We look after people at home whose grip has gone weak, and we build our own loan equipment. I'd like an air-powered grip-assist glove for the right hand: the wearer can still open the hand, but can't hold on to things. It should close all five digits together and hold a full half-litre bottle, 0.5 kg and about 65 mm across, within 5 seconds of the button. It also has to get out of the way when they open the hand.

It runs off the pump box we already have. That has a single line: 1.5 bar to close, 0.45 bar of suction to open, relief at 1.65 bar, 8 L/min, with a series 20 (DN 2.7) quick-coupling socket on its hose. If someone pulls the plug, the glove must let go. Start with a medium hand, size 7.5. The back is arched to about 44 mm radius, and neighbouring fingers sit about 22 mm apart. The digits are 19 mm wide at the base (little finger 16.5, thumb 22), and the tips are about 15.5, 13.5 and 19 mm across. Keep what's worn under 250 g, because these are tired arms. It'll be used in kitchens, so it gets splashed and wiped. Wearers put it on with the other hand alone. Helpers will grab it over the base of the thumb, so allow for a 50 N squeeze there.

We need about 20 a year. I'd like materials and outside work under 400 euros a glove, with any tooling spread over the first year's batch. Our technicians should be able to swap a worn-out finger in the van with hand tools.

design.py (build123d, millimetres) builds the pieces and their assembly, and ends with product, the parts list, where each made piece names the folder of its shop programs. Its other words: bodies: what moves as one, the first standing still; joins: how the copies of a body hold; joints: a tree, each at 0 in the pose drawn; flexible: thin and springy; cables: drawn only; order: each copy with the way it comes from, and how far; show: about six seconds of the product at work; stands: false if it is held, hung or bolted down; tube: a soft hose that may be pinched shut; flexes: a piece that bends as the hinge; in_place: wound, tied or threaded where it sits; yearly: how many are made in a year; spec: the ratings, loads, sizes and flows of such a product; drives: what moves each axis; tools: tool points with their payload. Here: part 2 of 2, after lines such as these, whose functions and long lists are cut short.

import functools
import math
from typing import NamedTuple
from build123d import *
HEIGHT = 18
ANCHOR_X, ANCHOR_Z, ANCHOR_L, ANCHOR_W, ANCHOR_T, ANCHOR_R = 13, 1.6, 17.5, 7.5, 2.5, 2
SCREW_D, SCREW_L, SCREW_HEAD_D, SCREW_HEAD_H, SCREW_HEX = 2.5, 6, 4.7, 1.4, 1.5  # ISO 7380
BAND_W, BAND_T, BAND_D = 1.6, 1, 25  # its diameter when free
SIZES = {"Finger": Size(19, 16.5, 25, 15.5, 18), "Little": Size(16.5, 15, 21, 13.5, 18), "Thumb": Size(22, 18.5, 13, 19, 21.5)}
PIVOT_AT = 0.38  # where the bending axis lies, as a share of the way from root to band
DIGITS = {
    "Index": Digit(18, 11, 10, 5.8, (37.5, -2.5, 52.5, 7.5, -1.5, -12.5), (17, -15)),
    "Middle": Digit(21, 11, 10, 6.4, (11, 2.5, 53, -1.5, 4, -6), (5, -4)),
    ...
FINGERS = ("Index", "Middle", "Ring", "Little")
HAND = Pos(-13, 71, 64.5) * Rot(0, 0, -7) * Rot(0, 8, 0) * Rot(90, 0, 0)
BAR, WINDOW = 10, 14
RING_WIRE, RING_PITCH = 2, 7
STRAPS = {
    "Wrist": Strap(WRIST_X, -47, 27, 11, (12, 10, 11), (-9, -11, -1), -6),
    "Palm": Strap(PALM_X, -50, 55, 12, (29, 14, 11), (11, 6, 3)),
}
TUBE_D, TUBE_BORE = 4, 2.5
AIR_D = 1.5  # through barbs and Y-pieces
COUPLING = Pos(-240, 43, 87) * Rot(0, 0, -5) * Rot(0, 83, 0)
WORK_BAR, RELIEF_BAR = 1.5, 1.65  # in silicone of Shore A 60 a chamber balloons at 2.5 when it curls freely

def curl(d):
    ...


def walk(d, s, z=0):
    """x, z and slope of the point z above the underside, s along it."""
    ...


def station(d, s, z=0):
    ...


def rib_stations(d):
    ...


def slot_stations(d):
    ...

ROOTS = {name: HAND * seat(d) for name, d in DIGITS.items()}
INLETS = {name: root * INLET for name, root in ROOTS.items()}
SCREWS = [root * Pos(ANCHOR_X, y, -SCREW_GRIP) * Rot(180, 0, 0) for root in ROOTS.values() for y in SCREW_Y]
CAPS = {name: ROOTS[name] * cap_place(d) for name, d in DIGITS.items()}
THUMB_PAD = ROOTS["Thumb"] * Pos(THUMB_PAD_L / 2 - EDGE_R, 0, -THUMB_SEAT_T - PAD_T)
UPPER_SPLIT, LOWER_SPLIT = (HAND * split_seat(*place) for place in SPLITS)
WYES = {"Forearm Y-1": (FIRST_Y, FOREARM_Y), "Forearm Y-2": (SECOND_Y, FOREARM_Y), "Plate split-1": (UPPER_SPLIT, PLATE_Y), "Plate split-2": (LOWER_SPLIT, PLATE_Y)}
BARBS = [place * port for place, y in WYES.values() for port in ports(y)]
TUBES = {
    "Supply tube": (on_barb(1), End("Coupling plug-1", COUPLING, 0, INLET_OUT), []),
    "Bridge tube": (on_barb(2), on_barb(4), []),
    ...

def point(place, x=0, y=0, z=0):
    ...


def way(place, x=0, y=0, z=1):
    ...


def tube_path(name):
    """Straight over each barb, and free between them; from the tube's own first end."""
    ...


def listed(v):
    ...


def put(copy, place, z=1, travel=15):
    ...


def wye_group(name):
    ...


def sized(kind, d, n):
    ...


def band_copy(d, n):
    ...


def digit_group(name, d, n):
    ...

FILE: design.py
def pair_steps(split, place, names):
    """A split, its two tubes and their actuators are pushed together while all are free, and go onto the plate as one."""
    group = " and ".join(names)
    steps = [*wye_group(split)["steps"], *(put(f"{name} tube-1", TUBES[f"{name} tube"][0].place) for name in names), *(put("@" + name, INLETS[name], -1) for name in names)]
    down = sum((way(p) for p in (place, *(ROOTS[name] for name in names))), Vector()).normalized()
    return [{"group": group, "steps": steps}, {"put": ["@" + group], "from": listed(down), "travel": 30}]


def pivot(d):
    x, z, _ = walk(d, d.root + PIVOT_AT * (slot_stations(d)[-1] - d.root))
    return Pos(x, 0, z) * Rot(0, 0, d.finger[1]) * Rot(d.finger[0], 0, 0)


NUMBERED = [(name, d, n) for n, (name, d) in enumerate(DIGITS.items(), 1)]
NAVY, SKY = "#0f2084", "#1862b0"
GRIP = 45  # degrees past the drawn curl: the hand is round a bottle

product = {
    "name": "Soft pneumatic grip-assist glove",
    "yearly": 20,
    "pieces": {
        "Hand plate": {"folder": "hand_plate", "material": "PETG", "finish": f"{NAVY} plastic"},
        "Pad": {"folder": "pad", "material": "foam", "finish": "black foam"},
        "Thumb pad": {"folder": "thumb_pad", "material": "foam", "finish": "black foam"},
        "Strap ring": {"bought": f"rectangular strap ring {WINDOW} x {RING_PITCH - RING_WIRE}, wire {RING_WIRE}, welded", "material": "stainless steel 304", "finish": "blackened steel"},
        # coated webbing; its coat adds about 5 g to the weight of plain fabric
        "Wrist strap": {"folder": "wrist_strap", "material": "fabric", "finish": "black rubber"},
        "Palm strap": {"folder": "palm_strap", "material": "fabric", "finish": "black rubber"},
        "Wrist pile": {"folder": "wrist_pile", "material": "fabric", "finish": "black fabric"},
        "Palm pile": {"folder": "palm_pile", "material": "fabric", "finish": "black fabric"},
        "Hook patch": {"folder": "hook_patch", "material": "fabric", "finish": "black fabric"},
        "Palm grip": {"folder": "palm_grip", "material": "silicone", "finish": f"{NAVY} silicone rubber"},
        **{f"{name} actuator": {"folder": f"{name.lower()}_actuator", "material": "silicone", "finish": f"{NAVY} silicone rubber"} for name in DIGITS},
        "Spacer": {"folder": "spacer", "material": "brass C360", "finish": "brass"},
        "Anchor": {"folder": "anchor", "material": "stainless steel 304", "finish": "stainless steel"},
        "Screw": {"bought": f"ISO7380 M{SCREW_D}x{SCREW_L}", "finish": "stainless steel"},  # A2, locked by a nylon patch
        "Inlet barb": {"folder": "inlet_barb", "material": "brass C360", "finish": "brass"},
        "Tip plug": {"folder": "tip_plug", "material": "silicone", "finish": f"{NAVY} silicone rubber"},
        "Button": {"folder": "button", "material": "resin", "finish": f"{NAVY} plastic"},
        **{f"{size} saddle": {"folder": f"{size.lower()}_saddle", "material": "PETG", "finish": f"{NAVY} plastic"} for size in SIZES},
        **{f"{size} loop": {"folder": f"{size.lower()}_loop", "material": "fabric", "finish": "black fabric"} for size in SIZES},
        **{f"{size} cap": {"folder": f"{size.lower()}_cap", "material": "silicone", "finish": f"{NAVY} silicone rubber"} for size in SIZES},
        **{f"{size} band": {"bought": f"rubber band, {BAND_D} diameter, {BAND_W} x {BAND_T}", "material": "rubber NR", "finish": "#a07838 rubber"} for size in ("Finger", "Thumb")},
        "Forearm Y": {"folder": "forearm_y", "material": "resin", "finish": "#1c7fc0 plastic"},
        "Plate split": {"folder": "plate_split", "material": "resin", "finish": f"{NAVY} plastic"},
        "Barb": {"folder": "barb", "material": "brass C360", "finish": "brass"},
        "Twine tie": {"bought": "waxed polyester twine 0.6, one turn and a reef knot", "material": "PET", "finish": "grey fabric", "flexible": True},
        "Coupling plug": {"bought": "quick-coupling plug, series 20 (DN 2.7), hose tail for 2.5 bore", "material": "brass C360", "finish": "nickel", "grams": 3},
        **{name: {"bought": f"polyurethane air tube 4 x 2.5, 10 bar, cut to {tube_path(name).length:.0f}", "material": "TPU", "tube": TUBE_D,
                  "finish": f"{NAVY if name.split()[0] in FINGERS else SKY} plastic"} for name in TUBES},
    },
    # Each saddle slides on its button as the finger moves, and is counted with its digit
    "bodies": {"hand": ["Hand plate-1"],
               **{name.lower(): [f"{name} actuator-1", f"Tip plug-{n}", f"Button-{n}", band_copy(d, n), *(sized(kind, d, n) for kind in ("saddle", "loop", "cap"))]
                  for name, d, n in NUMBERED}},
    "joins": [
        ["Pad-1", "Hand plate-1", "glue"],
        ["Thumb pad-1", "Hand plate-1", "glue"],
        *[[f"{name} strap-1", "Hand plate-1", "sew"] for name in STRAPS],
        *[[f"{name} pile-1", f"{name} strap-1", "sew"] for name in STRAPS],
        *[[f"Hook patch-{n}", f"{name} strap-1", "sew"] for n, name in enumerate(STRAPS, 1)],
        ["Palm grip-1", "Palm strap-1", "sew"],  # the thread lies in its grooves
        ["Plate split-1", "Hand plate-1", "glue"],
        ["Plate split-2", "Hand plate-1", "glue"],
        *[[f"{name} actuator-1", f"Anchor-{n}", "overmould"] for name, d, n in NUMBERED],
        *[[f"{name} actuator-1", "Hand plate-1", "snap"] for name in DIGITS],
        *[[f"{name} actuator-1", f"Inlet barb-{n}", "overmould"] for name, d, n in NUMBERED],
        *[[band_copy(d, n), other, "tie"] for name, d, n in NUMBERED for other in (f"{name} actuator-1", sized("cap", d, n))],
        *[[f"Tip plug-{n}", f"{name} actuator-1", "glue"] for name, d, n in NUMBERED],
        *[[f"Button-{n}", f"{name} actuator-1", "sew"] for name, d, n in NUMBERED],  # to its sole
        *[[sized("loop", d, n), sized("saddle", d, n), "sew"] for name, d, n in NUMBERED],
        *[[sized("saddle", d, n), f"Button-{n}", "linked"] for name, d, n in NUMBERED],
        *[[f"Barb-{n + 1}", list(WYES)[n // 3], "glue"] for n in range(len(BARBS))],
        *[[f"{name}-1", end.copy, "press"] for name, (a, b, _) in TUBES.items() for end in (a, b)],
        ["Twine tie-1", "Supply tube-1", "tie"],
        ["Twine tie-2", "Bridge tube-1", "tie"],
        ["Twine tie-3", "Inner link tube-1", "tie"],
    ],
    # The axes are those of the worn glove. The seats fan out over the arch, so free actuators would curl toward each other and touch.
    # Worn, loop and cap keep each on its own finger, and the thumb's follows it into opposition: the slot floors twist, which takes under 1 N sideways.
    "joints": [{"name": name.lower(), "type": "hinge", "on": "hand", "moves": name.lower(), "flexes": f"{name} actuator-1",
                "at": listed(point(ROOTS[name] * pivot(d))), "axis": listed(way(ROOTS[name] * pivot(d), 0, 1, 0)),
                "range": [-round(curl(d)), d.closes - round(curl(d))]} for name, d, n in NUMBERED],
    # The actuator is its own drive, and the plate only holds its root. All five share one pressure, so none moves alone.
    # The ratings are for closing. Rubber and suction move the actuator out of the way, and the wearer opens the hand.
    "drives": [{"joint": name.lower(), "by": ["Hand plate-1", f"{name} actuator-1"], "rated": d.torque[0], "peak": d.torque[1], "speed": 60} for name, d in DIGITS.items()],
    # Each digit's share of a 0.5 kg bottle, which friction holds between the caps and the palm
    "tools": [{"on": sized("cap", d, n), "at": listed(point(CAPS[name])), "payload_kg": 0.1} for name, d, n in NUMBERED],
    # Supply: there is no wire, board or sensor on the hand. The pump box is a controller of its own, and the glove ends at its plug.
    # That box has a 12 V, 1.5 A diaphragm pump of 8 L/min. A changeover valve puts the line on its outlet (1.5 bar, to close) or on its
    # inlet (0.45 bar of suction, which draws the ribs straight). It also holds the pressure sensor, the relief valve (1.65 bar) and a normally
    # open vent valve; its stop button cuts pump and valves, so the actuators let go and spring back to their curl. Pulling the plug does the same.
    # Air: plug > supply tube > first Y > outer link > lower split > ring and little;
    #      first Y > bridge > second Y > thumb, and inner link > upper split > index and middle.
    "cables": [],
    "order": [
        {"put": ["Hand plate-1"]},
        {"put": ["Wrist strap-1", "Palm strap-1"], "in_place": "threaded"},  # and stitched to the webs
        # these are sewn to the straps, where they hang free of the plate
        {"put": ["Wrist pile-1", "Palm pile-1", "Palm grip-1"], "in_place": "threaded"},
        {"put": ["Hook patch-1", "Hook patch-2"], "in_place": "threaded"},
        {"put": ["Strap ring-1", "Strap ring-2"], "in_place": "threaded"},  # each short end is folded round its ring and stitched down
        *[digit_group(name, d, n) for name, d, n in NUMBERED],
        *pair_steps("Plate split-1", UPPER_SPLIT, FINGERS[:2]),
        *pair_steps("Plate split-2", LOWER_SPLIT, FINGERS[2:]),
        put("@Thumb", ROOTS["Thumb"], 1, 30),
        *[put(f"{piece}-{n}", place, 1, 10) for n, place in enumerate(SCREWS, 1) for piece in ("Spacer", "Screw")],
        put("Pad-1", HAND, -1, 8),
        put("Thumb pad-1", THUMB_PAD, -1, 8),
        wye_group("Forearm Y-2"), put("@Forearm Y2", BARBS[4], -1),
        # a link that is "threaded" is pushed onto its split; the forearm Y, which hangs free, is then swung over and pushed into it
        {"put": ["Inner link tube-1"], "in_place": "threaded"},
        put("Bridge tube-1", BARBS[3]),
        wye_group("Forearm Y-1"), put("@Forearm Y1", BARBS[1], -1),
        {"put": ["Outer link tube-1"], "in_place": "threaded"},
        put("Supply tube-1", BARBS[0]),
        {"put": ["Twine tie-1", "Twine tie-2", "Twine tie-3"], "in_place": "tied"},
        put("Coupling plug-1", COUPLING, -1),
    ],
    "show": [
        {"move": {"index": -35, "middle": -35, "ring": -34, "little": -41, "thumb": -15}, "seconds": 1.2},  # suction: it opens
        {"move": {name.lower(): 0 for name in DIGITS}, "seconds": 1},
        {"move": {name.lower(): GRIP for name in DIGITS}, "seconds": 1.6},  # full pressure: it grips
        {"move": {name.lower(): GRIP for name in DIGITS}, "seconds": 0.7},
        {"move": {name.lower(): 0 for name in DIGITS}, "seconds": 1.5},
    ],
    "stands": False,  # it is worn
    "spec": {
        "grams": 190,
        "loads": [*[{"in": copy, "bar": RELIEF_BAR} for copy in (*WYES, *(f"{name} actuator-1" for name in DIGITS))],
                  {"on": "Hand plate-1", "newtons": 50, "at": listed(point(ROOTS["Thumb"], ANCHOR_X)), "way": listed(way(ROOTS["Thumb"], z=-1))}],  # a squeeze on the thumb's seat
        "flows": [{"of": "air", "bar": WORK_BAR, "in": listed(point(COUPLING, z=-13)), "bore": AIR_D,
                   "out": listed(point(ROOTS[name] * station(d, rib_stations(d)[-1], HEIGHT / 2)))} for name, d in DIGITS.items()],
    },
}
